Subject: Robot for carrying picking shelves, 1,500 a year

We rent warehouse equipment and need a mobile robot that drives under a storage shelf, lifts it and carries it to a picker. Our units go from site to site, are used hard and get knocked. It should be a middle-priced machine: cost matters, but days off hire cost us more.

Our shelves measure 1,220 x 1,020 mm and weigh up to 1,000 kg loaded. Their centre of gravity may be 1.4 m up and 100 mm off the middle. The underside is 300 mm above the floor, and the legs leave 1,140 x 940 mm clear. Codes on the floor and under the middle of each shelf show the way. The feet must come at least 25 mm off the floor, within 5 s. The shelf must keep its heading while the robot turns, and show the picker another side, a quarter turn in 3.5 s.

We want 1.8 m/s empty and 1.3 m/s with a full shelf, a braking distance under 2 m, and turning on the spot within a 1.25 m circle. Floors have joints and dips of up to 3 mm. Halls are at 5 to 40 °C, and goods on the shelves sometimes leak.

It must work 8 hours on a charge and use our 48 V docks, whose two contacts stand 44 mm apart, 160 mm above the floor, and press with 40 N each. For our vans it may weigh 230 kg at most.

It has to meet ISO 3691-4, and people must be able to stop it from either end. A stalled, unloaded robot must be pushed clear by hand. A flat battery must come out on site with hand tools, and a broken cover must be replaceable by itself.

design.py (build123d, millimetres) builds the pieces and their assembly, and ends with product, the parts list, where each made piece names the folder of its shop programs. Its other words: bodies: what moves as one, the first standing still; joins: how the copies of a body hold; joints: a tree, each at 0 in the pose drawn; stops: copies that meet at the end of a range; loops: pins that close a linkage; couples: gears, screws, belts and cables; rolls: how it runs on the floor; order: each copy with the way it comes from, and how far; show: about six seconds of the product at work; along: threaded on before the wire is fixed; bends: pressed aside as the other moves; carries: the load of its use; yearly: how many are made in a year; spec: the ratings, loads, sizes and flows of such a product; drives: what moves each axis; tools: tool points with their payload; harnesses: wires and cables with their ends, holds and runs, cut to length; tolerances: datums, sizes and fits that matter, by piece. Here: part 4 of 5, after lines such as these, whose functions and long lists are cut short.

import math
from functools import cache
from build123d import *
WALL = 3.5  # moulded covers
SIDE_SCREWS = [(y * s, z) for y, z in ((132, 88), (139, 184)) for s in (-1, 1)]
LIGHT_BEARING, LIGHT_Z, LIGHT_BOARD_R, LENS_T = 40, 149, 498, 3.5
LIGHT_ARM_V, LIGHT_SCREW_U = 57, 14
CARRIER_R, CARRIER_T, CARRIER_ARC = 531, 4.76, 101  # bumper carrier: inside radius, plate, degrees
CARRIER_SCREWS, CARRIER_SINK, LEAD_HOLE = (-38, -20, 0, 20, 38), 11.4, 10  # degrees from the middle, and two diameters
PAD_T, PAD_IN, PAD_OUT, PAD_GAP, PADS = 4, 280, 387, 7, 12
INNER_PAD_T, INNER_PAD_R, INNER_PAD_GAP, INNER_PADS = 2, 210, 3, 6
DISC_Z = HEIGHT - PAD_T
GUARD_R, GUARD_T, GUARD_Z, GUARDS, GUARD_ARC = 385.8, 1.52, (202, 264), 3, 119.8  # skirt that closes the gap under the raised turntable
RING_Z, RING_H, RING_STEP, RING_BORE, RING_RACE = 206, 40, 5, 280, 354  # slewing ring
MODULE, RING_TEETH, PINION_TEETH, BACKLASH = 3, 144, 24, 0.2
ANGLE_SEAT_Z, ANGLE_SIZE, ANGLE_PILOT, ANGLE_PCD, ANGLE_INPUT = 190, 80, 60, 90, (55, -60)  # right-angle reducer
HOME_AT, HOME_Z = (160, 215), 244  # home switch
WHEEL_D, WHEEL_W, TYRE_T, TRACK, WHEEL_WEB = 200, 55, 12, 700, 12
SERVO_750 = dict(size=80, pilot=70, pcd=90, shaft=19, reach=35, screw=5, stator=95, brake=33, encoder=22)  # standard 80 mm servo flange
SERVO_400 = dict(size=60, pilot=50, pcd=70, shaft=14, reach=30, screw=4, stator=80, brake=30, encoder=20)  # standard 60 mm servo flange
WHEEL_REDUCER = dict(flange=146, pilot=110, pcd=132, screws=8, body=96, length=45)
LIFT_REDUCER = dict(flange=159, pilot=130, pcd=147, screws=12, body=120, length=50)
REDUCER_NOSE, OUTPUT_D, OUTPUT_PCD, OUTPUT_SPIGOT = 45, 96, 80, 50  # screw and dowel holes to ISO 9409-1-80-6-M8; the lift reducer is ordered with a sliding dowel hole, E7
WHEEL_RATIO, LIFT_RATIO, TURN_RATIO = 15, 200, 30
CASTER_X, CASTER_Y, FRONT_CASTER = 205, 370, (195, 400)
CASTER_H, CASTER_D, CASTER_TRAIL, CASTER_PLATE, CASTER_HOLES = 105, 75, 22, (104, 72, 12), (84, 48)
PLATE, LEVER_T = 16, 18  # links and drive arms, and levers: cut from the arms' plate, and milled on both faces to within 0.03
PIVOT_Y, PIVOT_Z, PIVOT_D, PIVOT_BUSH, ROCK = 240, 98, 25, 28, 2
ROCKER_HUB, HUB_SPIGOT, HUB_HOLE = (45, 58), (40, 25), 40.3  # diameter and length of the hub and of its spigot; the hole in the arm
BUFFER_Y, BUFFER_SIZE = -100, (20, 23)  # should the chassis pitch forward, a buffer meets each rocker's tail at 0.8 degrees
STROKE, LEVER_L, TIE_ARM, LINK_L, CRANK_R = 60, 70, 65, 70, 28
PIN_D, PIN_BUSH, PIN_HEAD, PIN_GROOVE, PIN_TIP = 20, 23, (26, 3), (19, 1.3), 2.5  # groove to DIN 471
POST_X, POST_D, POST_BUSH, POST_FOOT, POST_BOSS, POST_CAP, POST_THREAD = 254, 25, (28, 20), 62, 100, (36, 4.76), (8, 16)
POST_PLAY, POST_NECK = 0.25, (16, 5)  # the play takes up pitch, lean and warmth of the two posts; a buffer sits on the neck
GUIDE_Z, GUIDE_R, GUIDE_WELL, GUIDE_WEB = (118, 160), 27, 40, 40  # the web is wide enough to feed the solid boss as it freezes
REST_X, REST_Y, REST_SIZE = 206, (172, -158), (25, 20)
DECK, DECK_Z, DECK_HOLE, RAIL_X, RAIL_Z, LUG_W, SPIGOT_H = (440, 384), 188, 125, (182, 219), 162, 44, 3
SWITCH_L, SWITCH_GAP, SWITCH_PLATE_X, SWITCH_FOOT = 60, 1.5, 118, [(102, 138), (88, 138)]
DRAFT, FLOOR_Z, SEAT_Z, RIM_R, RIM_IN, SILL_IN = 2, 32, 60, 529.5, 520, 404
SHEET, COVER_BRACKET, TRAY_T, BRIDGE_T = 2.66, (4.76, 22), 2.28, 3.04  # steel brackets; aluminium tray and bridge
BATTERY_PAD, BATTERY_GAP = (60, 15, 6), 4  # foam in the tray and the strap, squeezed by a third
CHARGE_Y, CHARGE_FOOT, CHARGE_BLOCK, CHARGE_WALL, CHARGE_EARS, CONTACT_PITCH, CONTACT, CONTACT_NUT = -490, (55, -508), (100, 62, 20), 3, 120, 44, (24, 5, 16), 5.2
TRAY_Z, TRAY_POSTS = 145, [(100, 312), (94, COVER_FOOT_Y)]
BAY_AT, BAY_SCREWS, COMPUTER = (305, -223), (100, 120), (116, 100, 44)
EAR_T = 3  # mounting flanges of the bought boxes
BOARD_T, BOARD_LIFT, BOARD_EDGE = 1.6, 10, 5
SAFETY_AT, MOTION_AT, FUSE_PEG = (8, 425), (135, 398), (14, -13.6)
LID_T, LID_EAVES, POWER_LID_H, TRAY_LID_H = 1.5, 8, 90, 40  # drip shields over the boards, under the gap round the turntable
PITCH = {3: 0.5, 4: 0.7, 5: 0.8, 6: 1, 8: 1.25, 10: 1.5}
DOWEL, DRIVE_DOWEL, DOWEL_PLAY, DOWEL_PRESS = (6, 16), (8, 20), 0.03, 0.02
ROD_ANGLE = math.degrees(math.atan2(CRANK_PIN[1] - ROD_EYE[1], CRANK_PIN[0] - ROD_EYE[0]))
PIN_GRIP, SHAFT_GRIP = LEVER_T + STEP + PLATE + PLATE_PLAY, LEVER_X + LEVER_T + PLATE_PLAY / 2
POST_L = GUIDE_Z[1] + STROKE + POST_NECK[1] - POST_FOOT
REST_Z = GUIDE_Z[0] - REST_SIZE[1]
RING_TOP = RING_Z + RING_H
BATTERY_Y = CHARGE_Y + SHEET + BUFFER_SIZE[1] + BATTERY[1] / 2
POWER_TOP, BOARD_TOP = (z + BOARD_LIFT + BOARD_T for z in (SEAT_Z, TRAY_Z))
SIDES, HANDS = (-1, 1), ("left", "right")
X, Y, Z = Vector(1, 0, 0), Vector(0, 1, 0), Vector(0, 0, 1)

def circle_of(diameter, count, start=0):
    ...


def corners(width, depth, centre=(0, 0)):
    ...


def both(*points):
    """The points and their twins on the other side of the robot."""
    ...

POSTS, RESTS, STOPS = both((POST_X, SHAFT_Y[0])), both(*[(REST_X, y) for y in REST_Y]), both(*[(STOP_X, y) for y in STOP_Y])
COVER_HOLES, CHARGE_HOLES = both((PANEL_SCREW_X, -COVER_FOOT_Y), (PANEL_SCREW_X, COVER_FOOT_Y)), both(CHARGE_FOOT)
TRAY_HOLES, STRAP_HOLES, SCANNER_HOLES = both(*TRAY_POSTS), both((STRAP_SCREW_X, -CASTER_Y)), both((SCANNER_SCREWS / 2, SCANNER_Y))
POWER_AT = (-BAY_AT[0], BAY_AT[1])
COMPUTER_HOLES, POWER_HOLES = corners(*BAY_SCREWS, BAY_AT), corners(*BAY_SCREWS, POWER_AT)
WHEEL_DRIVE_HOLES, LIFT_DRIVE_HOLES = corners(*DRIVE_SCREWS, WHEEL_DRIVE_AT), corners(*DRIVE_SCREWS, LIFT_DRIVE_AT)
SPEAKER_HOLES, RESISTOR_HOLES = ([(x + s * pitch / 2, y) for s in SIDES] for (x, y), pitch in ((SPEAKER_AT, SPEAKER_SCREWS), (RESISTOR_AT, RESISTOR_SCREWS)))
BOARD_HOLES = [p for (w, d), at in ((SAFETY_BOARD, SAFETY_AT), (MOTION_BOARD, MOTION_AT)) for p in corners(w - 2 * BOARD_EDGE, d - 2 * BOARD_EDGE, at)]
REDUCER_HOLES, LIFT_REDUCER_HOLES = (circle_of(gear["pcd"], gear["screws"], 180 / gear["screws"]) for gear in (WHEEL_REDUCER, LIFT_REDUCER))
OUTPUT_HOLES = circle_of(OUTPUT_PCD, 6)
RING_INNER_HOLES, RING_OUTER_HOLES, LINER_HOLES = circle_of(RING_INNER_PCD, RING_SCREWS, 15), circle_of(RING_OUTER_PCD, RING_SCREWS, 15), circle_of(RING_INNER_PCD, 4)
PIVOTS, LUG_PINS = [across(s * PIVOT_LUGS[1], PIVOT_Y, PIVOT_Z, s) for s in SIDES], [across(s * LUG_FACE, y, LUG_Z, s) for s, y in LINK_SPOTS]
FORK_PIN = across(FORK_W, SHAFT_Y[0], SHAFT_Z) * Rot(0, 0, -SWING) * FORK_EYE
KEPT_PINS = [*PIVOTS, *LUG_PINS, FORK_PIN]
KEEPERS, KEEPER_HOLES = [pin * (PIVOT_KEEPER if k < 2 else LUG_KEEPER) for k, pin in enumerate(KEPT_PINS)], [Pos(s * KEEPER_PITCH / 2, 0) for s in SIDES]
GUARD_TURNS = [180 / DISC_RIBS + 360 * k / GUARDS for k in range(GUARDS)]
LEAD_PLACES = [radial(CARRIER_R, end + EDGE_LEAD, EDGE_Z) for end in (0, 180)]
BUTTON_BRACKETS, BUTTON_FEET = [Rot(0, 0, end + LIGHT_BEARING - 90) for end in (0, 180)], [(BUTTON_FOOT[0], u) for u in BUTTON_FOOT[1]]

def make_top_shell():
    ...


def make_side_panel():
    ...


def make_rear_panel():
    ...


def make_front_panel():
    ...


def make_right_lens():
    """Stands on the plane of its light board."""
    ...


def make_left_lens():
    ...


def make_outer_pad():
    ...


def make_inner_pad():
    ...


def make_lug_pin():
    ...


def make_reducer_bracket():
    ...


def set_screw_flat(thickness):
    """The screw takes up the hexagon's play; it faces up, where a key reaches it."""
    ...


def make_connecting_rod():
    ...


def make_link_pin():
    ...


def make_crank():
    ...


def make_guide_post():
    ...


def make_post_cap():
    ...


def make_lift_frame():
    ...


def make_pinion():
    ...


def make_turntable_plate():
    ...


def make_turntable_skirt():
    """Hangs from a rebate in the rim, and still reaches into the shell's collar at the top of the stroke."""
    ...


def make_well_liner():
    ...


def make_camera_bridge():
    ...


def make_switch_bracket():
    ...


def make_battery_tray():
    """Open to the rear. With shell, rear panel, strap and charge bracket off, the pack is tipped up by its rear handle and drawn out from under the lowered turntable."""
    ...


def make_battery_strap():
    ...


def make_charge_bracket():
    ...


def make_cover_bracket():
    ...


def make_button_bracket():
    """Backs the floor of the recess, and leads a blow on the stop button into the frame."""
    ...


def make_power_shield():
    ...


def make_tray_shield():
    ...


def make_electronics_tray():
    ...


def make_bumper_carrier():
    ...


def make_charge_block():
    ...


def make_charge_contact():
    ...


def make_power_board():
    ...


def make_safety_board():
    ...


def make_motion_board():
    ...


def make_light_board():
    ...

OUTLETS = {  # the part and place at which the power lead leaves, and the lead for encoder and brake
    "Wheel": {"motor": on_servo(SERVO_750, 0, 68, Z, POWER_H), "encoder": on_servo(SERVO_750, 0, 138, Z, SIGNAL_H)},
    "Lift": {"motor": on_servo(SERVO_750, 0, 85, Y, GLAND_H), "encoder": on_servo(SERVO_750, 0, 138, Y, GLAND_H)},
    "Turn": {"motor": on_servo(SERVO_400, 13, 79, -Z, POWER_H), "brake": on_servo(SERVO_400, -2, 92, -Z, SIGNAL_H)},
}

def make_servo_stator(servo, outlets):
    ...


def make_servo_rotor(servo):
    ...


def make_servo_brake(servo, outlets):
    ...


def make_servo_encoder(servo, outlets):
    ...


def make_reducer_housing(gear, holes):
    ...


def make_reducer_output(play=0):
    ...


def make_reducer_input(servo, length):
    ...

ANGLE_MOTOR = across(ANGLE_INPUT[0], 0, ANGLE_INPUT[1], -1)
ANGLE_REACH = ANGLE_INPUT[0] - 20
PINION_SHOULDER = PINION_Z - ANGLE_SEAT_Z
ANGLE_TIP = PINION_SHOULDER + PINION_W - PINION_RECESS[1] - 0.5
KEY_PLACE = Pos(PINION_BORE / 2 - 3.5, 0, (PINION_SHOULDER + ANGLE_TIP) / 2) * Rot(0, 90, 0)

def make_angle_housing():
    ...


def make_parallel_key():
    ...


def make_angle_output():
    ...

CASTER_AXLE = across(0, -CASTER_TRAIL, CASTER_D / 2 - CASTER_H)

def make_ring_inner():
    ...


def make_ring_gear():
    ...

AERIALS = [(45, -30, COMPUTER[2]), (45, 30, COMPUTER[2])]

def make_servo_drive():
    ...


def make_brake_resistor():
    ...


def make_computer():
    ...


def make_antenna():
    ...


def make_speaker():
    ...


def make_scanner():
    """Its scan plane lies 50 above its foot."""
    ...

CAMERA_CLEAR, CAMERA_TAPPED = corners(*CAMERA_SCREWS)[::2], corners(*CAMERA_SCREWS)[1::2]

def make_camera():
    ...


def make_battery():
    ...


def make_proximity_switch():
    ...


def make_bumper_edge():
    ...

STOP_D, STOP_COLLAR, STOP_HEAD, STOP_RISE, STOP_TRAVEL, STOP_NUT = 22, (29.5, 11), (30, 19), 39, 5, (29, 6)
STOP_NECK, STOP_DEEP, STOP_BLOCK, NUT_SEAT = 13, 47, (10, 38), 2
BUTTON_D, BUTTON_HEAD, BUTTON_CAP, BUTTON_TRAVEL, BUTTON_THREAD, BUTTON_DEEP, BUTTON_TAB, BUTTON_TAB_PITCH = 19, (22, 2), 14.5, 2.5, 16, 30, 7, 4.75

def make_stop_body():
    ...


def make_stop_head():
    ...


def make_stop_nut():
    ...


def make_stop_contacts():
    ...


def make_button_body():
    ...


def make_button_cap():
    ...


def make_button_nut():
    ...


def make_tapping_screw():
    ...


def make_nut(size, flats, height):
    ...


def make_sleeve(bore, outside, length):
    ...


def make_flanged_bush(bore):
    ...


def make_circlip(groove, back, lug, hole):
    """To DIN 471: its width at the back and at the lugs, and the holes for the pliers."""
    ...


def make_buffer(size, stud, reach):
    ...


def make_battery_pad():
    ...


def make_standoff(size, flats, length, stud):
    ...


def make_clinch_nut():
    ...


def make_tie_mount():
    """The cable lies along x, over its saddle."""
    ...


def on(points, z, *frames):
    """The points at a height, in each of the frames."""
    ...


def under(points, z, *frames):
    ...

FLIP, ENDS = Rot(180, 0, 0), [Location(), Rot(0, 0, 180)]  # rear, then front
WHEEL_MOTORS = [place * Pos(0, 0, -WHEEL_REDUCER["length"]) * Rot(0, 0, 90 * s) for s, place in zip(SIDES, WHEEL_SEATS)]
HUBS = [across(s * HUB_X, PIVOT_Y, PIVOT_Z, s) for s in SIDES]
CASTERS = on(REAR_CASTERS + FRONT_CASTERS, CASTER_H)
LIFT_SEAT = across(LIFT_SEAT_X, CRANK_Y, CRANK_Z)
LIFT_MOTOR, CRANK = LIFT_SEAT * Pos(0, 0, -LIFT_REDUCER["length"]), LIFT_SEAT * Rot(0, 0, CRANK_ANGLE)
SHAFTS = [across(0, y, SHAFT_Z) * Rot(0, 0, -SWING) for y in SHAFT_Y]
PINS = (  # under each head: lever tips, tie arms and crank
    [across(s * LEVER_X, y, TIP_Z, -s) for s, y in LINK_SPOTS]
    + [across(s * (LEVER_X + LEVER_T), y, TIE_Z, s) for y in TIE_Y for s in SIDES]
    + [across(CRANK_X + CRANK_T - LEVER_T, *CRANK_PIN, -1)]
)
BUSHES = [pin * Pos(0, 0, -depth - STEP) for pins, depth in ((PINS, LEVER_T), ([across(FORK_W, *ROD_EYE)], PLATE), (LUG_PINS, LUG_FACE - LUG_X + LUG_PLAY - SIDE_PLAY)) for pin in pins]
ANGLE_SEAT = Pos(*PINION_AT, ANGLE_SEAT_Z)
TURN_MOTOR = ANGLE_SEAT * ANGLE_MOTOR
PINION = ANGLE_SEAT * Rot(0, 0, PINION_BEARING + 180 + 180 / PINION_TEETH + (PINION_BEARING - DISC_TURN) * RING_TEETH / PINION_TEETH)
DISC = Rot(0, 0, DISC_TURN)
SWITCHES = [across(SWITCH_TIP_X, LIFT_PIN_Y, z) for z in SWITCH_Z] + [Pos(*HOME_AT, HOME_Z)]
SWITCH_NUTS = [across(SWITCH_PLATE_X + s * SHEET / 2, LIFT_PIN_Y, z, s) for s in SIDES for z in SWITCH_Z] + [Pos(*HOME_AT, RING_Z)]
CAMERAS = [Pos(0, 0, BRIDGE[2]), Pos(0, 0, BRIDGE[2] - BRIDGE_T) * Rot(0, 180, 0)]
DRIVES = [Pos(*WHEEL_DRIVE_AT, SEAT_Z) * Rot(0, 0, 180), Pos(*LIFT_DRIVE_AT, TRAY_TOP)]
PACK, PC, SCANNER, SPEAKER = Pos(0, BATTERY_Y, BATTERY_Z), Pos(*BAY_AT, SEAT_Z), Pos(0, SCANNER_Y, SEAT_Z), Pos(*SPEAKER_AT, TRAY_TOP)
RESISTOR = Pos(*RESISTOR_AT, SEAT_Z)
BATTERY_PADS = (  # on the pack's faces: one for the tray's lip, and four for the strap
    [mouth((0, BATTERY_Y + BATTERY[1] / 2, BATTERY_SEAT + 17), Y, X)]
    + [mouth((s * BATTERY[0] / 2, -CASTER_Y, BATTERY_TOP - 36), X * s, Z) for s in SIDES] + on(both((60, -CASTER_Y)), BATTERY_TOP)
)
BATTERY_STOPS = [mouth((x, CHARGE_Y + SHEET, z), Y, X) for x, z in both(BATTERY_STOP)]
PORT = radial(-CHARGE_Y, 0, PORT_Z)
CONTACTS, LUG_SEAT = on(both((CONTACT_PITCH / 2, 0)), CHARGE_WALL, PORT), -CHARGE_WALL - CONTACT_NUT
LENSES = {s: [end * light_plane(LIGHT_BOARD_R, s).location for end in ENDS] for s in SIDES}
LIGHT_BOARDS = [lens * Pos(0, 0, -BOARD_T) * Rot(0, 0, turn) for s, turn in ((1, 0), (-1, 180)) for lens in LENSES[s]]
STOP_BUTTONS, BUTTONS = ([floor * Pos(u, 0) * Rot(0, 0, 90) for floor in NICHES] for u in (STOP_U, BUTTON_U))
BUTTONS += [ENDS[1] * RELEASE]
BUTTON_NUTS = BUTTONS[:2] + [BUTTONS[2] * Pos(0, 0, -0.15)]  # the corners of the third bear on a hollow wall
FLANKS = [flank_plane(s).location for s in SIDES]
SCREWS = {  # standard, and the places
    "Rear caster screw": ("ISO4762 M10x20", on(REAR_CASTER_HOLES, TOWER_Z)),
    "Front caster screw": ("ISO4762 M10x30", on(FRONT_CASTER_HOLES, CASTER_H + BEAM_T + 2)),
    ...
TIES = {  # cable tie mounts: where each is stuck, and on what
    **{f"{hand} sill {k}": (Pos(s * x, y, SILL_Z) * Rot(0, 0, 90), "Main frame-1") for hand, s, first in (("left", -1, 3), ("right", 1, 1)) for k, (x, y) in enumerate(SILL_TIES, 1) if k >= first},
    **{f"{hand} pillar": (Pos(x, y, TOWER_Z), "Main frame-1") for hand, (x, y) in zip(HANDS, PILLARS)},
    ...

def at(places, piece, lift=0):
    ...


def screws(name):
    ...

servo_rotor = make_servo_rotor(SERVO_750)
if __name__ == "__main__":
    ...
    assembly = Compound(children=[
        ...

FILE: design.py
        BUSHES[9] * Pos(0, 0, -PLATE) * Rot(0, 0, ROD_ANGLE) * make_connecting_rod(),  # Connecting rod-1
        *at(PINS, make_link_pin()),  # Link pin
        *at([*LUG_PINS, FORK_PIN], make_lug_pin()),  # Lug pin
        *at(BUSHES, make_flanged_bush(PIN_D)),  # Link bush
        *at(PINS, make_circlip(PIN_GROOVE, 2.6, 4, 2), 0.05 - PIN_GRIP - PIN_GROOVE[1]),  # Circlip
        LIFT_SEAT * make_reducer_bracket(),  # Reducer bracket-1
        LIFT_SEAT * make_reducer_housing(LIFT_REDUCER, LIFT_REDUCER_HOLES),  # Lift reducer-1
        CRANK * make_reducer_output(DOWEL_PLAY),  # Lift reducer output-1
        LIFT_MOTOR * make_reducer_input(SERVO_750, LIFT_REDUCER["length"]),  # Lift reducer input-1
        LIFT_MOTOR * make_servo_stator(SERVO_750, OUTLETS["Lift"]),  # Lift motor-1
        LIFT_MOTOR * servo_rotor,  # Lift rotor-1
        LIFT_MOTOR * make_servo_brake(SERVO_750, OUTLETS["Lift"]),  # Lift brake-1
        LIFT_MOTOR * make_servo_encoder(SERVO_750, OUTLETS["Lift"]),  # Lift encoder-1
        CRANK * Pos(0, 0, REDUCER_NOSE) * make_crank(),  # Crank-1
        *at(on(POSTS, POST_FOOT), make_guide_post()),  # Guide post
        *at(on(POSTS, GUIDE_Z[1] + STROKE), make_sleeve(POST_NECK[0], POST_CAP[0], POST_NECK[1])),  # Post buffer
        *at(on(POSTS, POST_FOOT + POST_L), make_post_cap()),  # Post cap
        *at(on(POSTS, GUIDE_Z[0]) + on(POSTS, GUIDE_Z[1] - POST_BUSH[1] - 1), make_sleeve(POST_D, *POST_BUSH)),  # Guide bush
        *at(on(RESTS, REST_Z), make_buffer(REST_SIZE, 6, 18)),  # Rest pad
        Location() * make_lift_frame(),  # Lift frame-1
        ANGLE_SEAT * make_angle_housing(),  # Turn reducer-1
        PINION * make_angle_output(),  # Turn reducer output-1
        TURN_MOTOR * make_reducer_input(SERVO_400, ANGLE_REACH),  # Turn reducer input-1
        TURN_MOTOR * make_servo_stator(SERVO_400, OUTLETS["Turn"]),  # Turn motor-1
        TURN_MOTOR * make_servo_rotor(SERVO_400),  # Turn rotor-1
        TURN_MOTOR * make_servo_brake(SERVO_400, OUTLETS["Turn"]),  # Turn brake-1
        TURN_MOTOR * make_servo_encoder(SERVO_400, OUTLETS["Turn"]),  # Turn encoder-1
        PINION * KEY_PLACE * make_parallel_key(),  # Pinion key-1
        PINION * Pos(0, 0, PINION_SHOULDER) * make_pinion(),  # Pinion-1
        PINION * Pos(0, 0, ANGLE_TIP + 0.5) * make_sleeve(8.4, 24, 2),  # Pinion washer-1
        Pos(0, 0, RING_Z) * make_ring_inner(),  # Slewing ring inner-1
        DISC * Pos(0, 0, RING_Z) * make_ring_gear(),  # Slewing ring gear-1
        DISC * make_turntable_plate(),  # Turntable plate-1
        *at([DISC * Rot(0, 0, turn) for turn in GUARD_TURNS], make_turntable_skirt()),  # Turntable skirt
        *at([DISC * Rot(0, 0, 360 * (k + 0.5) / PADS) for k in range(PADS)], make_outer_pad(), DISC_Z),  # Outer pad
        *at([DISC * Rot(0, 0, 360 * k / INNER_PADS) for k in range(INNER_PADS)], make_inner_pad(), DISC_Z - INNER_PAD_T),  # Inner pad
        Pos(0, 0, RING_TOP - RING_STEP) * make_well_liner(),  # Well liner-1
        Location() * make_camera_bridge(),  # Camera bridge-1
        *at(CAMERAS, make_camera()),  # Camera
        Location() * make_switch_bracket(),  # Switch bracket-1
        *at(SWITCHES, make_proximity_switch()),  # Proximity switch
        *at(SWITCH_NUTS, make_nut(12, 18, 6)),  # Switch nut
        Pos(0, BATTERY_Y) * Rot(0, 0, 90) * make_battery_tray(),  # Battery tray-1
        PACK * make_battery(),  # Battery-1
        Pos(0, -CASTER_Y) * make_battery_strap(),  # Battery strap-1
        *at(BATTERY_PADS, make_battery_pad(), BATTERY_GAP),  # Battery pad
        Rot(0, 0, 90) * make_charge_bracket(),  # Charge bracket-1
        *at(BATTERY_STOPS, make_buffer(BUFFER_SIZE, 6, 18)),  # Battery buffer
        *at([stop * FLIP for stop in BATTERY_STOPS], make_nut(6, 10, CONTACT_NUT), SHEET),  # Buffer nut
        PORT * make_charge_block(),  # Charge block-1
        *at(CONTACTS, make_charge_contact()),  # Charge contact
        *at(CONTACTS, make_nut(6, 10, CONTACT_NUT), LUG_SEAT),  # Contact nut
        *at(CONTACTS, make_nut(6, 10, CONTACT_NUT), LUG_SEAT - 1 - CONTACT_NUT),  # Terminal nut
        *at(DRIVES, make_servo_drive()),  # Servo drive
        RESISTOR * make_brake_resistor(),  # Brake resistor-1
        PC * make_computer(),  # Computer-1
        *at([PC * Pos(p) for p in AERIALS], make_antenna()),  # Antenna
        SCANNER * make_scanner(),  # Laser scanner-1
        *at(on(POWER_HOLES, SEAT_Z), make_standoff(3, 5.5, BOARD_LIFT, 6)),  # Board standoff
        Pos(*POWER_AT, SEAT_Z + BOARD_LIFT) * make_power_board(),  # Power board-1
        *at(on(POWER_HOLES, POWER_TOP), make_standoff(3, 5.5, POWER_LID_H, 6)),  # Long shield post
        Pos(*POWER_AT, POWER_TOP + POWER_LID_H) * make_power_shield(),  # Power shield-1
        *at(on(TRAY_HOLES, SEAT_Z), make_standoff(6, 10, TRAY_Z - SEAT_Z, 12)),  # Tray post
        Pos(0, 0, TRAY_Z) * make_electronics_tray(),  # Electronics tray-1
        *at(under(LIFT_DRIVE_HOLES + SPEAKER_HOLES, TRAY_Z) + under(both((CHARGE_EARS / 2, 0)), -SHEET, PORT), make_clinch_nut()),  # Clinch nut
        *at(on(BOARD_HOLES, TRAY_Z), make_sleeve(3, 4.2, BOARD_LIFT)),  # Clinch standoff
        Pos(*SAFETY_AT, TRAY_Z + BOARD_LIFT) * make_safety_board(),  # Safety board-1
        Pos(*MOTION_AT, TRAY_Z + BOARD_LIFT) * make_motion_board(),  # Motion board-1
        *at(on(BOARD_HOLES, BOARD_TOP), make_standoff(3, 5.5, TRAY_LID_H, 6)),  # Shield post
        Pos(0, 0, BOARD_TOP + TRAY_LID_H) * make_tray_shield(),  # Tray shield-1
        SPEAKER * make_speaker(),  # Speaker-1
        *at([place for place, _ in TIES.values()], make_tie_mount()),  # Tie mount
        *at(ENDS, make_bumper_carrier()),  # Bumper carrier
        *at(LEAD_PLACES, make_sleeve(7, LEAD_HOLE - 0.1, 14), CARRIER_T - 14.2),  # Lead bush
        *at(ENDS, make_bumper_edge()),  # Bumper edge
        *at([Pos(x, 0) * Rot(0, 0, math.copysign(90, y)) for x, y in COVER_HOLES], make_cover_bracket()),  # Cover bracket
        ENDS[0] * make_rear_panel(),  # Rear panel-1
        ENDS[1] * make_front_panel(),  # Front panel-1
        *at(BUTTON_BRACKETS, make_button_bracket()),  # Button bracket
        *at(LENSES[1], make_right_lens()),  # Right lens
        *at(LENSES[-1], make_left_lens()),  # Left lens
        *at(LIGHT_BOARDS, make_light_board()),  # Light board
        *at(on([(LIGHT_SCREW_U, s * LIGHT_ARM_V) for s in SIDES], 0, *[board * FLIP for board in LIGHT_BOARDS]), make_tapping_screw()),  # Light screw
        *at([place * Pos(0, 0, -LENS_T - WALL - 0.01) * FLIP for place in SCREWS["Lens screw"][1]], make_nut(3, 5.5, 4)),  # Lens nut
        *at(STOP_BUTTONS, make_stop_body()),  # Stop button body
        *at(STOP_BUTTONS, make_stop_head()),  # Stop button head
        *at(STOP_BUTTONS, make_stop_nut(), NUT_SEAT - WALL),  # Stop button nut
        *at(STOP_BUTTONS, make_stop_contacts()),  # Stop button contacts
        *at(BUTTONS, make_button_body()),  # Push button body
        *at(BUTTONS, make_button_cap()),  # Push button cap
        *at(BUTTON_NUTS, make_button_nut(), NUT_SEAT - WALL),  # Push button nut
        Location() * make_top_shell(),  # Top shell-1
        *at(FLANKS, make_side_panel()),  # Side panel
        *at(under(SIDE_SCREWS, -WALL, *FLANKS), make_nut(3, 5.5, 4)),  # Side panel nut
        *screws("Rear caster screw"),  # Rear caster screw
        *screws("Front caster screw"),  # Front caster screw
        *screws("Keeper screw"),  # Keeper screw
        *screws("Reducer screw"),  # Reducer screw
        *screws("Motor screw"),  # Motor screw
        *screws("Wheel screw"),  # Wheel screw
        *screws("Housing screw"),  # Housing screw
        *screws("Lever set screw"),  # Lever set screw
        *screws("Long bracket screw"),  # Long bracket screw
        *screws("Bracket screw"),  # Bracket screw
        *screws("Crank screw"),  # Crank screw
        *screws("Post screw"),  # Post screw
        *screws("Angle reducer screw"),  # Angle reducer screw
        *screws("Turn motor screw"),  # Turn motor screw
        *screws("Pinion screw"),  # Pinion screw
        *screws("Ring screw"),  # Ring screw
        *screws("Turntable screw"),  # Turntable screw
        *screws("Home target screw"),  # Home target screw

        *screws("Skirt screw"),  # Skirt screw
        *screws("Liner screw"),  # Liner screw
        *screws("Bridge screw"),  # Bridge screw
        *screws("Camera screw"),  # Camera screw
        *screws("Foot screw"),  # Foot screw
        *screws("Cover bracket screw"),  # Cover bracket screw
        *screws("Strap screw"),  # Strap screw
        *screws("Charge block screw"),  # Charge block screw
        *screws("Unit screw"),  # Unit screw
        *screws("Tray unit screw"),  # Tray unit screw
        *screws("Tray screw"),  # Tray screw
        *screws("Shield screw"),  # Shield screw
        *screws("Arch screw"),  # Arch screw
        *screws("Carrier screw"),  # Carrier screw
        *screws("Panel screw"),  # Panel screw
        *screws("Niche screw"),  # Niche screw
        *screws("Lens screw"),  # Lens screw
        *screws("Wing screw"),  # Wing screw
        *screws("Button bracket screw"),  # Button bracket screw
        *screws("Side panel screw"),  # Side panel screw
        *screws("Shell screw"),  # Shell screw
    ])


# ---- Bill of materials
def each(name, first, last=None):
    """The copies 1 to first, or first to last."""
    return [f"{name}-{k}" for k in (range(first, last + 1) if last else range(1, first + 1))]


def share(name, count, k):
    """The k-th set of so many copies."""
    return each(name, count * (k - 1) + 1, count * k)


def every(name):
    return each(name, len(SCREWS[name][1]))


def made(material, finish, *names):
    return {name: {"folder": name.lower().replace(" ", "_"), "material": material, "finish": finish} for name in names}


def bought(name, material, finish, grams, threads=()):
    return {"bought": name, "material": material, "finish": finish, "grams": grams, **({"threads": list(threads)} if threads else {})}


def threads(size, places, start, end, male=False, pitch=None, frame=Location()):
    return [{"male": male, "d": size, "pitch": pitch or PITCH[size], "from": list((frame * Pos(x, y, start)).position), "to": list((frame * Pos(x, y, end)).position)} for x, y in places]


def servo_pieces(axis, name, grams):
    parts = (("motor", "aluminium", "black paint"), ("rotor", "steel", "steel"), ("brake", "steel", "dark grey paint"), ("encoder", "aluminium", "black plastic"))
    return {f"{axis} {part}": bought(name, material, finish, g) for (part, material, finish), g in zip(parts, grams)}


def reducer_pieces(axis, name, servo, motor, grams, housing_threads, output_threads):
    motor_threads = threads(servo["screw"], circle_of(servo["pcd"], 4, 45), 0, 10, frame=motor)
    return {
        f"{axis} reducer": bought(name, "steel", "#8d949c paint", grams[0], motor_threads + housing_threads),
        f"{axis} reducer output": bought(name, "steel", "steel", grams[1], output_threads),
        f"{axis} reducer input": bought(name, "steel", "steel", grams[2]),
    }


MIDDLE = [(0, 0)]
BIG_SERVO = "brushless servo motor 80 mm, 48 V 750 W, 2.39 N m at 3000 rpm, with 24 V 11.5 W spring brake and 17-bit encoder"
SMALL_SERVO = "brushless servo motor 60 mm, 48 V 400 W, 1.27 N m at 3000 rpm, with 24 V 7.2 W spring brake and 17-bit encoder"
FLANGE_THREADS = threads(8, OUTPUT_HOLES, REDUCER_NOSE, REDUCER_NOSE - 16)
CASTER = "twin-wheel swivel castor 75 mm, polyurethane, 105 high, 400 kg"
DRIVE_WHEEL = "drive wheel 200 x 55, polyurethane on an iron hub, 700 kg"
SLEWING_RING = "four-point ball slewing bearing 280 x 438 x 40, sealed, 144 teeth of module 3, 120 kN"
STOP_BUTTON = "emergency stop button 22 mm, 30 mm head, twist release, 2 NC"
PUSH_BUTTON = "panel push button 19 mm, momentary changeover, flush, 5 A"
SHAFT_BEARING = "sealed spherical roller bearing 22205, 25 x 52 x 23, 44 kN static"
LINING = "mild steel strip with sintered bronze and PTFE lining"
# The A356 castings are heat treated to T6 before milling, and 42CrMo4 is bought quenched and tempered
PIECES = {
    **made("aluminium A356", "#a9aaa6 paint", "Main frame"),
    **made("aluminium A356", "aluminium", "Lift frame"),
    **made("aluminium A356", "#3b3b39 paint", "Turntable plate"),
    **made("cast iron", "#3d5a80 paint", "Bearing housing"),
    **made("ductile iron", "#3d5a80 paint", "Reducer bracket"),
    **made("structural steel S355", "#3a3f45 paint", "Rocker arm", "Rocker beam", "Rocker hub"),
    **made("structural steel S355", "zinc steel", "Lift lever", "Drive arm", "Lift link", "Tie rod", "Connecting rod"),
    **made("alloy steel 42CrMo4", "blackened steel", "Lever shaft", "Crank", "Pinion"),
    **made("alloy steel 42CrMo4", "steel", "Pivot pin", "Lug pin", "Link pin", "Guide post"),
    **made("mild steel S235", "zinc steel", "Keeper plate", "Post cap", "Charge bracket", "Cover bracket", "Button bracket", "Bumper carrier", "Long spacer", "Short spacer", "Fork spacer"),
    **made("steel DC01", "zinc steel", "Switch bracket", "Battery tray", "Battery strap"),
    **made("aluminium 5052-H32", "aluminium", "Camera bridge", "Electronics tray", "Wheel arch"),
    **made("aluminium 5052-H32", "#3b3b39 paint", "Turntable skirt"),
    **made("rubber NBR", "#31312f plastic", "Outer pad"),
    **made("rubber NBR", "#383836 plastic", "Inner pad"),
    **made("PC-ABS", "#d9dcde paint", "Top shell"),
    **made("PC-ABS", "#131417 plastic", "Rear panel", "Front panel"),
    **made("PC", "#bcc4ec plastic", "Right lens", "Left lens"),
    **made("PC V0", "clear", "Power shield", "Tray shield"),
    **made("ABS", "#e9e4d8 plastic", "Side panel"),
    **made("ABS", "#2c2c2e plastic", "Well liner"),
    **made("PA6-GF30 V0", "black plastic", "Charge block"),
    **made("copper", "silver", "Charge contact"),
    **made("FR4", "green plastic", "Power board", "Safety board", "Motion board"),
    **made("FR4", "white plastic", "Light board"),
    **servo_pieces("Wheel", BIG_SERVO, (1800, 700, 600, 150)),
    **servo_pieces("Lift", BIG_SERVO, (1800, 700, 600, 150)),
    **servo_pieces("Turn", SMALL_SERVO, (950, 330, 380, 90)),
    **reducer_pieces("Wheel", "planetary reducer 110, two stages, 15:1, sealed flange output on taper roller bearings", SERVO_750, Pos(0, 0, -WHEEL_REDUCER["length"]), (3300, 1700, 150), [], FLANGE_THREADS),
    **reducer_pieces("Lift", "cycloidal reducer 160 with spur input stage, 200:1, 420 N m, sealed flange output on angular main bearings for 1660 N m of tilt and 15 kN radial", SERVO_750, Pos(0, 0, -LIFT_REDUCER["length"]), (5200, 1700, 170), [], FLANGE_THREADS),
    **reducer_pieces("Turn", "right-angle planetary reducer 80, 30:1, keyed 20 mm shaft", SERVO_400, ANGLE_MOTOR, (2400, 800, 100), threads(6, circle_of(ANGLE_PCD, 4, 45), 0, -14), threads(8, MIDDLE, ANGLE_TIP, ANGLE_TIP - 17)),
    "Wheel hub": bought(DRIVE_WHEEL, "cast iron", "#c9ccce paint", 3300),
    "Tyre": bought(DRIVE_WHEEL, "polyurethane", "#d8bd2a plastic", 460),
    "Caster plate": bought(CASTER, "steel", "zinc steel", 750, threads(10, corners(*CASTER_HOLES), 0, -CASTER_PLATE[2])),
    "Caster fork": bought(CASTER, "steel", "zinc steel", 600),
    "Caster wheel": bought(CASTER, "polyurethane", "#d8bd2a plastic", 650),
    "Slewing ring inner": bought(SLEWING_RING, "steel", "steel", 8800, threads(4, LINER_HOLES, RING_H - RING_STEP, RING_H - RING_STEP - 10)),
    "Slewing ring gear": bought(SLEWING_RING, "steel", "steel", 12200, threads(8, RING_OUTER_HOLES, RING_H, RING_H - 18)),
    "Bearing outer ring": bought(SHAFT_BEARING, "steel", "steel", 190),
    "Bearing inner ring": bought(SHAFT_BEARING, "steel", "steel", 70),
    "Pivot bush": bought("flanged composite bush 25 x 28 x 16.5, flange 35", LINING, "tin-plated steel", 19),
    "Link bush": bought("flanged composite bush 20 x 23 x 16.5, flange 30", LINING, "tin-plated steel", 16),
    "Guide bush": bought("wrapped composite bush 25 x 28 x 20", LINING, "tin-plated steel", 19),
    "Circlip": {**bought("shaft circlip DIN 471 20 x 1.2, groove 19 x 1.3", "spring steel", "blackened spring steel", 1.3), "flexible": True},
    "Shaft circlip": {**bought("shaft circlip DIN 471 35 x 1.5, groove 33 x 1.6", "spring steel", "blackened spring steel", 4), "flexible": True},
    "Pinion key": bought("parallel key DIN6885 A 6 x 6 x 20, steel C45", "steel C45", "bright steel", 5),
    "Pinion washer": bought("large or penny washer ISO7093 M8, 24 x 2, zinc steel", "steel", "zinc steel", 6),
    "Rocker stop": bought("hardened steel foot DIN 6320 15 x M8", "steel", "blackened steel", 18, threads(8, MIDDLE, 0, -13, True)),
    "Post buffer": bought("polyurethane buffer washer 16 x 36 x 5, 80 Shore A", "polyurethane", "#a8702a plastic", 5),
    "Rest pad": bought("polyurethane stop 25 x 20, 95 Shore A, with M6 stud", "polyurethane", "#a8702a plastic", 24, threads(6, MIDDLE, 0, -18, True)),
    **dict.fromkeys(("Rocker buffer", "Battery buffer"), bought("polyurethane buffer 20 x 23, 90 Shore A, with M6 stud", "polyurethane rubber", "#a8702a rubber", 19, threads(6, MIDDLE, 0, -18, True))),
    "Battery pad": bought("self-adhesive EPDM foam strip 60 x 15 x 6", "foam", "black rubber", 0.8),
    "Battery": bought("lithium-ion battery pack 50.4 V 39 Ah in a steel case with folding handles, 60 A, with fuse, protection board, main switch with precharge, thermistors, CAN and switched charge port", "steel", "#27447a paint", 15000),
    "Servo drive": bought(
        "dual-axis servo drive 24 to 70 V, 2 x 20 A, 2 x 60 A peak, CANopen, with brake chopper, brake outputs with their own 24 V inlet and a release input, and two-channel quick stop, safe torque off and two safe speed monitors",
        "aluminium", "#24262a paint", 520,
    ),
    "Brake resistor": bought("aluminium-housed brake resistor 2.2 ohm 100 W, 2.5 kJ a pulse, with leads", "aluminium", "#b89a3c paint", 115),
    "Computer": bought("fanless computer 24 V 15 W with CAN, USB and wireless client", "aluminium", "#555a60 paint", 750, threads(6.35, [p[:2] for p in AERIALS], COMPUTER[2], COMPUTER[2] + 8, True, 0.7)),
    "Antenna": bought("rod antenna 2.4 and 5 GHz, SMA", "ABS", "black plastic", 12, threads(6.35, MIDDLE, 0, 9, pitch=0.7)),
    "Camera": bought("code-reading USB camera 5 V 2 W with ring light and window", "aluminium", "#202124 paint", 220, threads(4, CAMERA_TAPPED, 0, 2 * EAR_T)),
    "Laser scanner": bought("safety laser scanner IEC 61496 type 3, PL d, 24 V 4 W, 3 m protective field, OSSD pair, three fields switched by two input pairs, warning output, with lead", "aluminium", "black plastic", 670),
    "Speaker": bought("enclosed speaker 8 ohm 2 W", "ABS", "black plastic", 35),
    "Proximity switch": bought("inductive proximity switch M12, PNP, 24 V, 4 mm range", "brass", "nickel", 30, threads(12, MIDDLE, 0, 10 - SWITCH_L, True, 1)),
    "Bumper edge": bought("safety edge 20 x 12, EPDM, self-adhesive, two NC contact chains", "rubber EPDM", "black rubber", 190),
    "Stop button body": bought(STOP_BUTTON, "pa6", "#e0a21c plastic", 14, threads(STOP_D, MIDDLE, -STOP_NECK, -0.5, True, 1.5)),
    "Stop button head": bought(STOP_BUTTON, "pa6", "red plastic", 9),
    "Stop button nut": bought(STOP_BUTTON, "pa6", "grey plastic", 4, threads(STOP_D, MIDDLE, -NUT_SEAT - STOP_NUT[1], -NUT_SEAT, pitch=1.5)),
    "Stop button contacts": bought(STOP_BUTTON, "pa6", "grey plastic", 28),
    "Push button body": bought(PUSH_BUTTON, "stainless steel 304", "stainless steel", 22, threads(BUTTON_D, MIDDLE, 0, -BUTTON_THREAD, True, 1)),
    "Push button cap": bought(PUSH_BUTTON, "stainless steel 304", "stainless steel", 4),
    "Push button nut": bought(PUSH_BUTTON, "nickel brass", "nickel", 4, threads(BUTTON_D, MIDDLE, -NUT_SEAT, -NUT_SEAT - 3, pitch=1)),
    "Tray post": bought("hexagon standoff M6 x 85, male-female, steel", "steel", "zinc steel", 58, threads(6, MIDDLE, 0, -12, True) + threads(6, MIDDLE, TRAY_Z - SEAT_Z, TRAY_Z - SEAT_Z - 13)),
    "Board standoff": bought("hexagon standoff M3 x 10, male-female, brass", "brass", "nickel", 2, threads(3, MIDDLE, 0, -6, True) + threads(3, MIDDLE, BOARD_LIFT, BOARD_LIFT - 7)),
    **{name: bought(f"hexagon standoff M3 x {length}, male-female, steel", "steel", "zinc steel", grams, threads(3, MIDDLE, 0, -6, True) + threads(3, MIDDLE, length, length - 7))
       for name, length, grams in (("Long shield post", POWER_LID_H, 18), ("Shield post", TRAY_LID_H, 8))},
    "Tie mount": bought("self-adhesive cable tie mount 20 x 14", "PA6", "white plastic", 0.8),
    "Lead bush": bought("cable bush 10 x 7 x 14, nylon", "PA6", "black plastic", 0.6),
    "Dowel": {"bought": "ISO2338 6x16"},
    "Drive dowel": {"bought": "ISO2338 8x20"},
    "Caster washer": {"bought": "ISO7089 M10"},
    "Switch nut": {"bought": "ISO4035 M12x1"},
    "Contact nut": {"bought": "ISO4032 M6", "material": "brass", "finish": "brass"},
    "Terminal nut": {"bought": "ISO4032 M6", "material": "brass", "finish": "brass"},
    "Buffer nut": {"bought": "ISO4032 M6"},
    "Clinch nut": {"bought": "CLINCH M4"},
    "Clinch standoff": {"bought": "STANDOFF M3x10"},
    "Light screw": {"bought": "TAPPING 2.9x9.5"},
    "Side panel nut": {"bought": "ISO10511 M3"},
    "Lens nut": {"bought": "ISO10511 M3"},
    **{name: {"bought": standard} for name, (standard, _) in SCREWS.items()},
}
PIECES["Rocker buffer"] = {**PIECES["Rocker buffer"], "flexible": True}
PIECES["Panel screw"]["finish"] = PIECES["Shell screw"]["finish"] = "zinc steel"
PIECES["Charge contact"]["threads"] = threads(6, MIDDLE, -CONTACT[2], -2, True)
PIECES["Lift frame"]["threads"] = threads(12, [HOME_AT], RING_Z, DECK_Z, pitch=1) + threads(8, RING_INNER_HOLES, RING_Z, DECK_Z)
TIE_MOUNTS = {name: f"Tie mount-{k}" for k, name in enumerate(TIES, 1)}

# ---- Bodies and joints
CASTER_NAMES = [f"{end} {hand} caster" for end in ("rear", "front") for hand in HANDS]
LINK_NAMES = [f"{end} {hand} link" for end in ("front", "rear") for hand in HANDS]
STOP_NAMES, BUTTON_NAMES = ("rear stop", "front stop"), ("power button", "reset button", "release button")


def motor_case(axis, k=1):
    return [f"{axis} {part}-{k}" for part in ("motor", "brake", "encoder")]


def mounts_on(*hosts):
    return [TIE_MOUNTS[name] for name, (_, host) in TIES.items() if host in hosts]


def pinned(*numbers):
    return [f"{name}-{k}" for k in numbers for name in ("Link pin", "Circlip")]


def shaft_set(k):
    return [f"Lever shaft-{k}", *[copy for name in ("Lift lever", "Bearing inner ring", "Lever set screw", "Shaft circlip") for copy in share(name, 2, k)]]


def hinge(name, parent, at, axis, travel=None, **words):
    return {"name": name, "type": "hinge", "on": parent, "moves": name, "at": list(at), "axis": list(axis), **({"range": travel} if travel else {}), **words}


def slide(name, at, axis, travel):
    return {"name": name, "type": "slide", "on": "chassis", "moves": name, "at": list(at), "axis": list(axis), "range": [0, travel]}


BODIES = {
    "chassis": ["Main frame-1"],
    **{f"{hand} rocker": [
        *[f"{name}-{k}" for name in ("Rocker arm", "Rocker beam", "Rocker hub", "Wheel reducer")], *motor_case("Wheel", k), *mounts_on(*motor_case("Wheel", k)), f"Caster plate-{k + 2}",
        *[copy for name, count in (("Pivot bush", 2), ("Reducer screw", 8), ("Motor screw", 4), ("Caster washer", 4), ("Front caster screw", 4)) for copy in share(name, count, k)],
    ] for k, hand in enumerate(HANDS, 1)},
    **{f"{hand} wheel": [f"Wheel hub-{k}", f"Tyre-{k}", f"Wheel reducer output-{k}", *each("Wheel screw", 6 * k - 5, 6 * k)] for k, hand in enumerate(HANDS, 1)},
    **{f"{hand} rotor": [f"Wheel rotor-{k}", f"Wheel reducer input-{k}"] for k, hand in enumerate(HANDS, 1)},
    **{f"{name} swivel": [f"Caster fork-{k}"] for k, name in enumerate(CASTER_NAMES, 1)},
    **{f"{name} wheel": [f"Caster wheel-{k}"] for k, name in enumerate(CASTER_NAMES, 1)},
    "front shaft": [*shaft_set(1), *each("Drive arm", 2), *each("Lever set screw", 5, 6), "Long spacer-1", "Short spacer-1", "Fork spacer-1", *pinned(1, 2, 5, 6),
                    "Lug pin-5", "Keeper plate-7", *share("Keeper screw", 2, 7)],
    "rear shaft": [*shaft_set(2), *each("Long spacer", 2, 3), *pinned(3, 4, 7, 8)],
    **{name: [f"Lift link-{k}", f"Link bush-{k}", f"Link bush-{k + 10}"] for k, name in enumerate(LINK_NAMES, 1)},
    **{f"{hand} tie rod": [f"Tie rod-{k}", f"Link bush-{k + 4}", f"Link bush-{k + 6}"] for k, hand in enumerate(HANDS, 1)},
    "connecting rod": ["Connecting rod-1", *each("Link bush", 9, 10)],
    "crank": ["Crank-1", "Lift reducer output-1", "Drive dowel-3", *every("Crank screw"), *pinned(9)],
    "lift rotor": ["Lift rotor-1", "Lift reducer input-1"],
    "lift": ["Lift frame-1", *each("Guide bush", 4), *each("Lug pin", 4), *each("Keeper plate", 3, 6), *each("Keeper screw", 5, 12), "Turn reducer-1", *motor_case("Turn"), *every("Angle reducer screw"), *every("Turn motor screw"),
             "Slewing ring inner-1", *every("Ring screw"), "Well liner-1", *every("Liner screw"), "Proximity switch-3", "Switch nut-5", *mounts_on(*motor_case("Turn"))],
    "turntable": ["Turntable plate-1", "Slewing ring gear-1", *every("Turntable screw"), "Home target screw-1", *each("Turntable skirt", GUARDS), *every("Skirt screw"), *each("Outer pad", PADS), *each("Inner pad", INNER_PADS)],
    "pinion": ["Pinion-1", "Turn reducer output-1", "Pinion key-1", "Pinion washer-1", "Pinion screw-1"],
    "turn rotor": ["Turn rotor-1", "Turn reducer input-1"],
    **{name: [f"Stop button head-{k}"] for k, name in enumerate(STOP_NAMES, 1)},
    **{name: [f"Push button cap-{k}"] for k, name in enumerate(BUTTON_NAMES, 1)},
}
JOINTS = [
    *[hinge(f"{hand} rocker", "chassis", (hub * Pos(0, 0, ROCKER_HUB[1] / 2)).position, X, [-ROCK, ROCK], holds_by="load") for hub, hand in zip(HUBS, HANDS)],
    *[hinge(f"{hand} wheel", f"{hand} rocker", (s * TRACK / 2, 0, WHEEL_D / 2), X) for s, hand in zip(SIDES, HANDS)],
    *[hinge(f"{hand} rotor", f"{hand} rocker", motor.position, X) for motor, hand in zip(WHEEL_MOTORS, HANDS)],
    *[hinge(f"{name} swivel", name.split()[1] + " rocker" if "front" in name else "chassis", place.position, Z) for name, place in zip(CASTER_NAMES, CASTERS)],
    *[hinge(f"{name} wheel", f"{name} swivel", (place * CASTER_AXLE).position, X) for name, place in zip(CASTER_NAMES, CASTERS)],
    slide("lift", (0, 0, RING_Z), Z, STROKE),  # its stroke limits the linkage: the shafts swing 51 degrees, and the crank 155
    *[hinge(name, "chassis", shaft.position, X) for name, shaft in zip(("front shaft", "rear shaft"), SHAFTS)],
    *[hinge(name, name.split()[0] + " shaft", bush.position, X) for name, bush in zip(LINK_NAMES, BUSHES)],
    *[hinge(f"{hand} tie rod", "front shaft", bush.position, X) for hand, bush in zip(HANDS, BUSHES[4:])],
    hinge("crank", "chassis", LIFT_SEAT.position, X),
    hinge("connecting rod", "crank", BUSHES[8].position, X),
    hinge("lift rotor", "chassis", LIFT_MOTOR.position, X),
    hinge("turntable", "lift", (0, 0, RING_TOP), Z),
    hinge("pinion", "lift", ANGLE_SEAT.position, Z),
    hinge("turn rotor", "lift", TURN_MOTOR.position, X),
    *[slide(name, place.position, -place.z_axis.direction, STOP_TRAVEL) for name, place in zip(STOP_NAMES, STOP_BUTTONS)],
    *[slide(name, place.position, -place.z_axis.direction, BUTTON_TRAVEL) for name, place in zip(BUTTON_NAMES, BUTTONS)],
]
LOOPS = [
    *[{"between": [name, "lift"], "at": list(bush.position), "axis": list(X)} for name, bush in zip(LINK_NAMES, BUSHES[10:])],
    *[{"between": [f"{hand} tie rod", "rear shaft"], "at": list(bush.position), "axis": list(X)} for hand, bush in zip(HANDS, BUSHES[6:])],
    {"between": ["connecting rod", "front shaft"], "at": list(BUSHES[9].position), "axis": list(X)},
]
COUPLES = [
    *[{"follows": f"{hand} rotor", "drive": f"{hand} wheel", "ratio": WHEEL_RATIO, "between": [f"Wheel reducer input-{k}", f"Wheel reducer output-{k}"], "unit": True} for k, hand in enumerate(HANDS, 1)],
    {"follows": "lift rotor", "drive": "crank", "ratio": LIFT_RATIO, "between": ["Lift reducer input-1", "Lift reducer output-1"], "unit": True},
    {"follows": "pinion", "drive": "turntable", "ratio": -RING_TEETH / PINION_TEETH, "between": ["Pinion-1", "Slewing ring gear-1"]},
    {"follows": "turn rotor", "drive": "pinion", "ratio": TURN_RATIO, "between": ["Turn reducer input-1", "Turn reducer output-1"], "unit": True},
]
PIN_HOLDERS = each("Lift lever", 4) * 2 + ["Crank-1"]
BUSH_HOLDERS = each("Lift link", 4) + each("Tie rod", 2) * 2 + ["Connecting rod-1"] * 2 + each("Lift link", 4)
END_PANELS = ["Rear panel-1", "Front panel-1"]
# Bushes, dowels and clinch parts come oversize and are drawn as fitted
# Screws, studs and plain nuts go in with medium-strength thread locker, which is listed as no join
# The lenses lie on soft butyl, squeezed to a film and not drawn; their screws have lock nuts and, like the tapping screws in their bosses, no thread locker, which would crack the PC
JOINS = [
    *[[f"Rocker {part}-{k}", f"Rocker arm-{k}", "weld"] for part in ("beam", "hub") for k in (1, 2)],  # MIG fillet welds
    *[[f"Pivot bush-{k}", f"Rocker hub-{(k + 1) // 2}", "press"] for k in range(1, 5)],
    *[[f"Link pin-{k}", holder, "press"] for k, holder in enumerate(PIN_HOLDERS, 1)],
    *[[f"Circlip-{k}", f"Link pin-{k}", "snap"] for k in range(1, len(PINS) + 1)],  # free bore 18.5, sprung into a groove of 19
    *[[f"Link bush-{k}", holder, "press"] for k, holder in enumerate(BUSH_HOLDERS, 1)],
    *[[f"Bearing inner ring-{k}", f"Lever shaft-{(k + 1) // 2}", "press"] for k in range(1, 5)],
    *[[copy, "Main frame-1", "press"] for copy in each("Guide post", 2) + each("Dowel", 8) + each("Drive dowel", 2)],
    ["Drive dowel-3", "Crank-1", "press"],
    *[[copy, "Lift frame-1", "press"] for copy in each("Guide bush", 4)],
    *[[copy, "Electronics tray-1", "press"] for copy in each("Clinch nut", 6) + each("Clinch standoff", 8)],
    *[[copy, "Charge bracket-1", "press"] for copy in each("Clinch nut", 7, 8)],
    *[[copy, "Turntable plate-1", "press"] for copy in each("Inner pad", INNER_PADS)],
    *[[copy, "Turntable plate-1", "glue"] for copy in each("Outer pad", PADS)],
    *[[f"Battery pad-{k}", "Battery tray-1" if k == 1 else "Battery strap-1", "glue"] for k in range(1, 6)],
    *[[f"{name}-{k}", f"Bumper carrier-{k}", "glue"] for name in ("Lead bush", "Bumper edge") for k in (1, 2)],
    *[[TIE_MOUNTS[name], host, "glue"] for name, (_, host) in TIES.items()],
]


# ---- Order of assembly
def put(copies, way=None, travel=300):
    step = {"put": [copies] if isinstance(copies, str) else copies}
    return step if way is None else {**step, "from": list(way), "travel": travel}


def led(copies, *moves):
    return {"put": copies, "path": [list(move) for move in moves]}


def group(name, *steps):
    return {"group": name, "steps": list(steps)}


def facing(place):
    return place.z_axis.direction


def gearmotor(axis, k, way, fixing):
    """The motor goes onto its reducer from that way."""
    reducer = [f"{axis} reducer{part}-{k}" for part in ("", " output", " input")]
    return group(f"{axis.lower()} gearmotor {k}", put(reducer), put(motor_case(axis, k) + [f"{axis} rotor-{k}"], way, 60), put(fixing, way, 180))


def bushed(link, *numbers):
    return group(link.lower(), put(link), *[put(f"Link bush-{k}", facing(BUSHES[k - 1]), 30) for k in numbers])


def pin_in(k):
    return put(f"Link pin-{k}", facing(PINS[k - 1]), 60)


def clip_on(k):
    return put(f"Circlip-{k}", -facing(PINS[k - 1]), 8)


def set_screw_in(k):
    return put(f"Lever set screw-{k}", facing(SHAFTS[0] * set_screw_flat(0)), 40)


def kept_pin_in(pin, k, travel):
    """A pin goes in with its keeper plate in its groove."""
    way, aside, name = facing(KEEPERS[k - 1]), (KEEPERS[k - 1].position - KEPT_PINS[k - 1].position).normalized(), f"kept pin {k}"
    return [group(name, put(pin), put(f"Keeper plate-{k}", aside, 20)), put(f"@{name}", way, travel), put(share("Keeper screw", 2, k), way, 60)]


def rocker_steps(k, way):
    """The welded rocker takes its bushes, gearmotor and caster on the bench; the wheel goes on in the frame, as it does in service."""
    rocker = group(
        f"rocker {k}", put(f"Rocker arm-{k}"), put(f"Rocker hub-{k}", way, 60), put(f"Rocker beam-{k}", Z, 60),
        put(f"Pivot bush-{2 * k - 1}", -way, 30), put(f"Pivot bush-{2 * k}", way, 30), put(f"@wheel gearmotor {k}", -way, 60), put(share("Reducer screw", 8, k), -way, 240),
        put([f"Caster {part}-{k + 2}" for part in ("plate", "fork", "wheel")], -Z, 120), put(share("Caster washer", 4, k), Z), put(share("Front caster screw", 4, k), Z),
        put(mounts_on(*motor_case("Wheel", k)), -Y, 30),
    )
    wheel = [led([f"Wheel hub-{k}", f"Tyre-{k}"], way * 24, Z * 300), put(share("Wheel screw", 6, k), way, 120)]
    return [gearmotor("Wheel", k, -way, share("Motor screw", 4, k)), rocker, put(f"@rocker {k}", Z), *kept_pin_in(f"Pivot pin-{k}", k, 160), *wheel]


def shaft_steps(k):
    """Levers with their pins and links, then the bearings and their housings."""
    sides = [(2 * k - 1, -X), (2 * k, X)]
    steps = []
    for n, way in sides:
        steps += [bushed(f"Lift link-{n}", n, n + 10), group(f"lever {n}", put(f"Lift lever-{n}"), pin_in(n), pin_in(n + 4), put(f"@lift link-{n}", way, 40), clip_on(n))]
    middle = ["Drive arm-1", "Fork spacer-1", "Drive arm-2", "Short spacer-1"] if k == 1 else ["Long spacer-3"]
    fitted = [put(copy, X, 400) for copy in [f"Long spacer-{k}", *middle]]
    for n, way in sides:
        fitted += [put(f"@lever {n}", way, 120), put(f"Shaft circlip-{n}", way, 60), set_screw_in(n)]
        fitted += [put([f"Bearing inner ring-{n}", f"Bearing outer ring-{n}"], way, 40), put(f"Bearing housing-{n}", way, 40)]
    return steps + [group(f"shaft {k}", put(f"Lever shaft-{k}"), *fitted), put(f"@shaft {k}", Z)]


def panel_steps(k):
    """Lenses, light boards, buttons and the button bracket go into an end panel on the bench."""
    out, steps = facing(BUTTONS[k - 1]), [put(END_PANELS[k - 1])]
    for lens, n in ((f"Right lens-{k}", k), (f"Left lens-{k}", k + 2)):
        way = facing(LIGHT_BOARDS[n - 1])
        places = SCREWS["Lens screw"][1][4 * n - 4:4 * n]
        steps += [put(lens, way, 60)]
        steps += [put(copy, facing(place) * s, 30) for name, s in (("Lens screw", 1), ("Lens nut", -1)) for copy, place in zip(share(name, 4, n), places)]
        steps += [put(f"Light board-{n}", Y * (3 - 2 * k), 150), put(each("Light screw", 2 * n - 1, 2 * n), -way, 40)]
    for n in [1] if k == 1 else [2, 3]:
        steps += [put([f"Push button body-{n}", f"Push button cap-{n}"], facing(BUTTONS[n - 1]), 80), put(f"Push button nut-{n}", -facing(BUTTONS[n - 1]), 50)]
    steps += [put([f"Stop button body-{k}", f"Stop button head-{k}"], out, 80), put(f"Stop button nut-{k}", -out, 40)]
    steps += [put(f"Button bracket-{k}", -out, 40), put(share("Niche screw", 4, k), out, 60), put(f"Stop button contacts-{k}", -out, 40)]
    way = Y * (2 * k - 3)
    return [group(f"end panel {k}", *steps), put(f"@end panel {k}", way, 400), put(share("Panel screw", 2, k), way, 60), put(share("Wing screw", 2, k) + share("Button bracket screw", 2, k), Z)]


def one_by_one(name, travel=60):
    return [put(copy, facing(place), travel) for copy, place in zip(every(name), SCREWS[name][1])]


WAYS = [(1, -X), (2, X)]
ORDER = [
    put("Main frame-1"),
    put(each("Guide post", 2) + each("Dowel", 8) + each("Drive dowel", 2), Z),
    put(each("Rocker stop", 4) + each("Rocker buffer", 2) + each("Rest pad", 4), Z),
    *[put([f"Caster {part}-{k}" for part in ("plate", "fork", "wheel")], -Z, 120) for k in (1, 2)],
    put(every("Rear caster screw"), Z),
    put("Brake resistor-1", Z),
    put(every("Unit screw")[-2:], Z),
    *shaft_steps(1),
    *shaft_steps(2),
    put(every("Housing screw"), Z),
    gearmotor("Lift", 1, -X, each("Motor screw", 9, 12)),
    group("crank", put("Crank-1"), put("Drive dowel-3", -X, 40), pin_in(9)),
    bushed("Connecting rod-1", 9, 10),
    group(
        "lift drive", put("Reducer bracket-1"), put("@lift gearmotor 1", -X, 70), put(each("Reducer screw", 17, 28), -X),
        put("@crank", X, 40), put(every("Crank screw"), X, 80), put("@connecting rod-1", X, 40), clip_on(9),
    ),
    put("@lift drive", Z),
    put(every("Long bracket screw") + every("Bracket screw"), Z),
    *kept_pin_in("Lug pin-5", 7, 60),
    set_screw_in(5),
    set_screw_in(6),
    *[step for k, way in WAYS for step in rocker_steps(k, way)],
    put(each("Wheel arch", 2), Z),
    put(every("Arch screw"), Z),
    *[step for k, way in WAYS for step in (bushed(f"Tie rod-{k}", k + 4, k + 6), led([f"@tie rod-{k}"], way * -30, Z * 150), clip_on(k + 4), clip_on(k + 6))],
    group("cameras", put("Camera bridge-1"), put("Camera-1", Z), put("Camera-2", -Z), put(each("Camera screw", 2), Z), put(each("Camera screw", 3, 4), -Z)),
    put("@cameras", Z),
    put(every("Bridge screw"), Z),
    *[group(f"end switch {k}", put(f"Proximity switch-{k}"), put(f"Switch nut-{k}", X, 60)) for k in (1, 2)],
    group("end switches", put("Switch bracket-1"), put("@end switch 1", -X, 80), put("@end switch 2", -X, 80), put(each("Switch nut", 3, 4), X, 60)),
    put("@end switches", Z),
    group("charge bracket", put("Charge bracket-1"), put(each("Clinch nut", 7, 8) + each("Battery buffer", 2), Y, 30), put(each("Buffer nut", 2), -Y, 30)),
    put("@charge bracket", Z),
    put(["Battery tray-1", *each("Cover bracket", 4)], Z),
    put(every("Foot screw") + every("Cover bracket screw"), Z),
    group("charge port", put("Charge block-1"), put(each("Charge contact", 2), -Y, 50), put(each("Contact nut", 2), Y, 30), put(each("Terminal nut", 2), Y, 30)),
    put("@charge port", -Y, 100),
    put(every("Charge block screw"), -Y, 80),
    put(["Servo drive-1", "Computer-1", "Laser scanner-1"], Z),
    put(every("Unit screw")[:-2], Z),
    put(each("Antenna", 2) + each("Board standoff", 4) + each("Tray post", 4), Z),
    put("Power board-1", Z),
    put([f"Long shield post-{k}" for k in (1, 2, 4)], Z),
    group(
        "tray", put("Electronics tray-1"), put(each("Clinch nut", 6) + each("Clinch standoff", 8), -Z, 30),
        put(["Servo drive-2", "Speaker-1", "Safety board-1", "Motion board-1"], Z), put(every("Tray unit screw") + each("Shield post", 8), Z),
    ),
    put("@tray", Z),
    put(every("Tray screw"), Z),
    put(mounts_on("Main frame-1", "Servo drive-1", "Electronics tray-1"), Z),
    led([TIE_MOUNTS["charge tie"]], Y * 25, Z * 200),
    gearmotor("Turn", 1, X, every("Turn motor screw")),
    group(
        "lift frame", put("Lift frame-1"), put(each("Guide bush", 2), -Z, 40), put(each("Guide bush", 3, 4), Z, 100),
        put("@turn gearmotor 1", -Z), put(every("Angle reducer screw"), Z), put("Pinion key-1", PINION.x_axis.direction, 20),
        put("Proximity switch-3", Z), put("Switch nut-5", Z), put(mounts_on(*motor_case("Turn")), Z),
    ),
    put("@lift frame", Z),
    *[step for k in range(1, 5) for step in kept_pin_in(f"Lug pin-{k}", k + 2, 60)],
    put("Long shield post-3", Z),  # it stands in the way of the rear left lug pin
    put(each("Post buffer", 2), Z),
    put(each("Post cap", 2), Z),
    put(every("Post screw"), Z),
    put(["Slewing ring inner-1", "Slewing ring gear-1"], Z),
    put(every("Ring screw"), Z),
    put("Pinion-1", Z),
    put("Pinion washer-1", Z),
    put("Pinion screw-1", Z),
    led(["Battery pad-1"], Y * -20, Z * 200),
    put("Battery-1", Z),
    group("strap", put("Battery strap-1"), put("Battery pad-2", X, 20), put("Battery pad-3", -X, 20), put(each("Battery pad", 4, 5), -Z, 150)),
    put("@strap", Z),
    put(every("Strap screw"), Z),
    *panel_steps(1),
    *panel_steps(2),
    put("Bumper carrier-1", -Y),
    put("Bumper carrier-2", Y),
    *one_by_one("Carrier screw"),
    *[put(f"Lead bush-{k}", facing(place), 60) for k, place in enumerate(LEAD_PLACES, 1)],
    put("Bumper edge-1", -Y),
    put("Bumper edge-2", Y),
    put("Power shield-1", Z),
    led(["Tray shield-1"], Z * 10, Y * -25, Z * 200),
    put(every("Shield screw"), Z),
    put("Well liner-1", Z),
    put(every("Liner screw"), Z),
    group("shell", put("Top shell-1"), *[step for k, flank in enumerate(FLANKS, 1) for step in (
        put(f"Side panel-{k}", facing(flank), 40), put(each("Side panel screw", 4 * k - 3, 4 * k), facing(flank), 40), put(each("Side panel nut", 4 * k - 3, 4 * k), -facing(flank), 20))]),
    put("@shell", Z),
    *one_by_one("Shell screw"),
    group(
        "turntable", put("Turntable plate-1"), put("Home target screw-1", -Z, 40), put(each("Turntable skirt", GUARDS), -Z, 40), *one_by_one("Skirt screw", 30), put(each("Outer pad", PADS), Z, 20),
    ),
    put("@turntable", Z),
    put(every("Turntable screw"), Z),
    put(each("Inner pad", INNER_PADS), Z, 20),
]

# ---- Wiring
# Rails:
#   BAT     42 to 58.8 V, 45 A   battery -> power board; the charging contacts go straight to the pack, which keeps them dead until docked
#   WHEELS  fused at 50 A        -> wheel drive: 12 A at full speed with a shelf, 38 A at rated power, 47 A at the end of a loaded start on a low pack; the drive limits it to 57 A
#                                braking current goes back into the pack, or into the brake resistor when the pack is full
#   LIFT    fused at 25 A        -> lift drive: 18 A at mid-stroke, while the wheels stand; 11 A for the turntable, while they only pivot
#   +24V    1.1 of 1.67 A        first converter -> safety board, scanner, motion board, lights and the lift drive's logic
#   PC24    1.1 of 1.67 A        second converter -> through both front boards -> computer, cameras and the wheel drive's logic
#   BRAKE24 1.26 of 1.67 A       third converter -> both drives' brake outputs: 0.48 A for each wheel and 0.3 A for the turntable; the lift takes 0.48 A only while the wheels are braked
#   SENSORS 24 V                 fused at 0.5 A on the motion board -> the three switches
#   5 V and 3.3 V                made on the motion board; the cameras take 5 V by USB from the computer, the encoders from their drives
# Drivers and inputs:
#   wheel motors, brakes, encoders       wheel drive (Servo drive-1), by a power lead and a signal lead each; CAN from the computer in the centre loom
#   lift and turn motors, the same       lift drive (Servo drive-2); the turn motor's leads cross the stroke in a lying U; CAN from the motion board
#   two end switches, home switch        motion board, J4 and J5
#   speaker                              motion board, J6
#   four light boards                    switched low by the motion board (LIGHT), through the two trunks
#   stop buttons, bumper edges, scanner  safety board, two channels: RUN drops and the drives ramp down; 2.3 s later STO drops and the brakes close
#   scanner's fields                     chosen by the wheel drive's two speed monitors, in two channels each; the robot reverses only to dock, at 0.1 m/s
#     driving                            2.1 m long, or 0.4 m below 0.5 m/s (SLOW); both begin 860 wide, between the legs of the shelf
#     turning                            below 0.2 m/s, as the signed mean of both wheels (TURN): out to 630 from the turning centre, 82 past the bumper; the robot stands within 55
#                                        legs at 680 and more pass outside it, so the turntable turns, the robot pivots and it enters a shelf only at this speed
#   CAN                                  wheel drive - computer - motion board - lift drive, with the terminators of the two drives switched in
#   reset button (front), power button   safety board; the battery's wake input
#   brake release button                 while it is held and STO has dropped, the wheel drive opens both brakes, so that the robot can be pushed
CONTROL_PINS = ["+24V", "GND", "PC24", "GND", "STO_A", "RUN_A", "SLOW_A", "TURN_A", "RELEASE", "STO_B", "RUN_B", "SLOW_B", "TURN_B", "LIGHT"]
DRIVE_SAFETY_PINS = ["STO_A", "RUN_A", "GND", "STO_B", "RUN_B", "SLOW_B", "TURN_B", "RELEASE", "SLOW_A", "TURN_A"]
BRAKE_PINS = ["GND", "BRAKE24"]
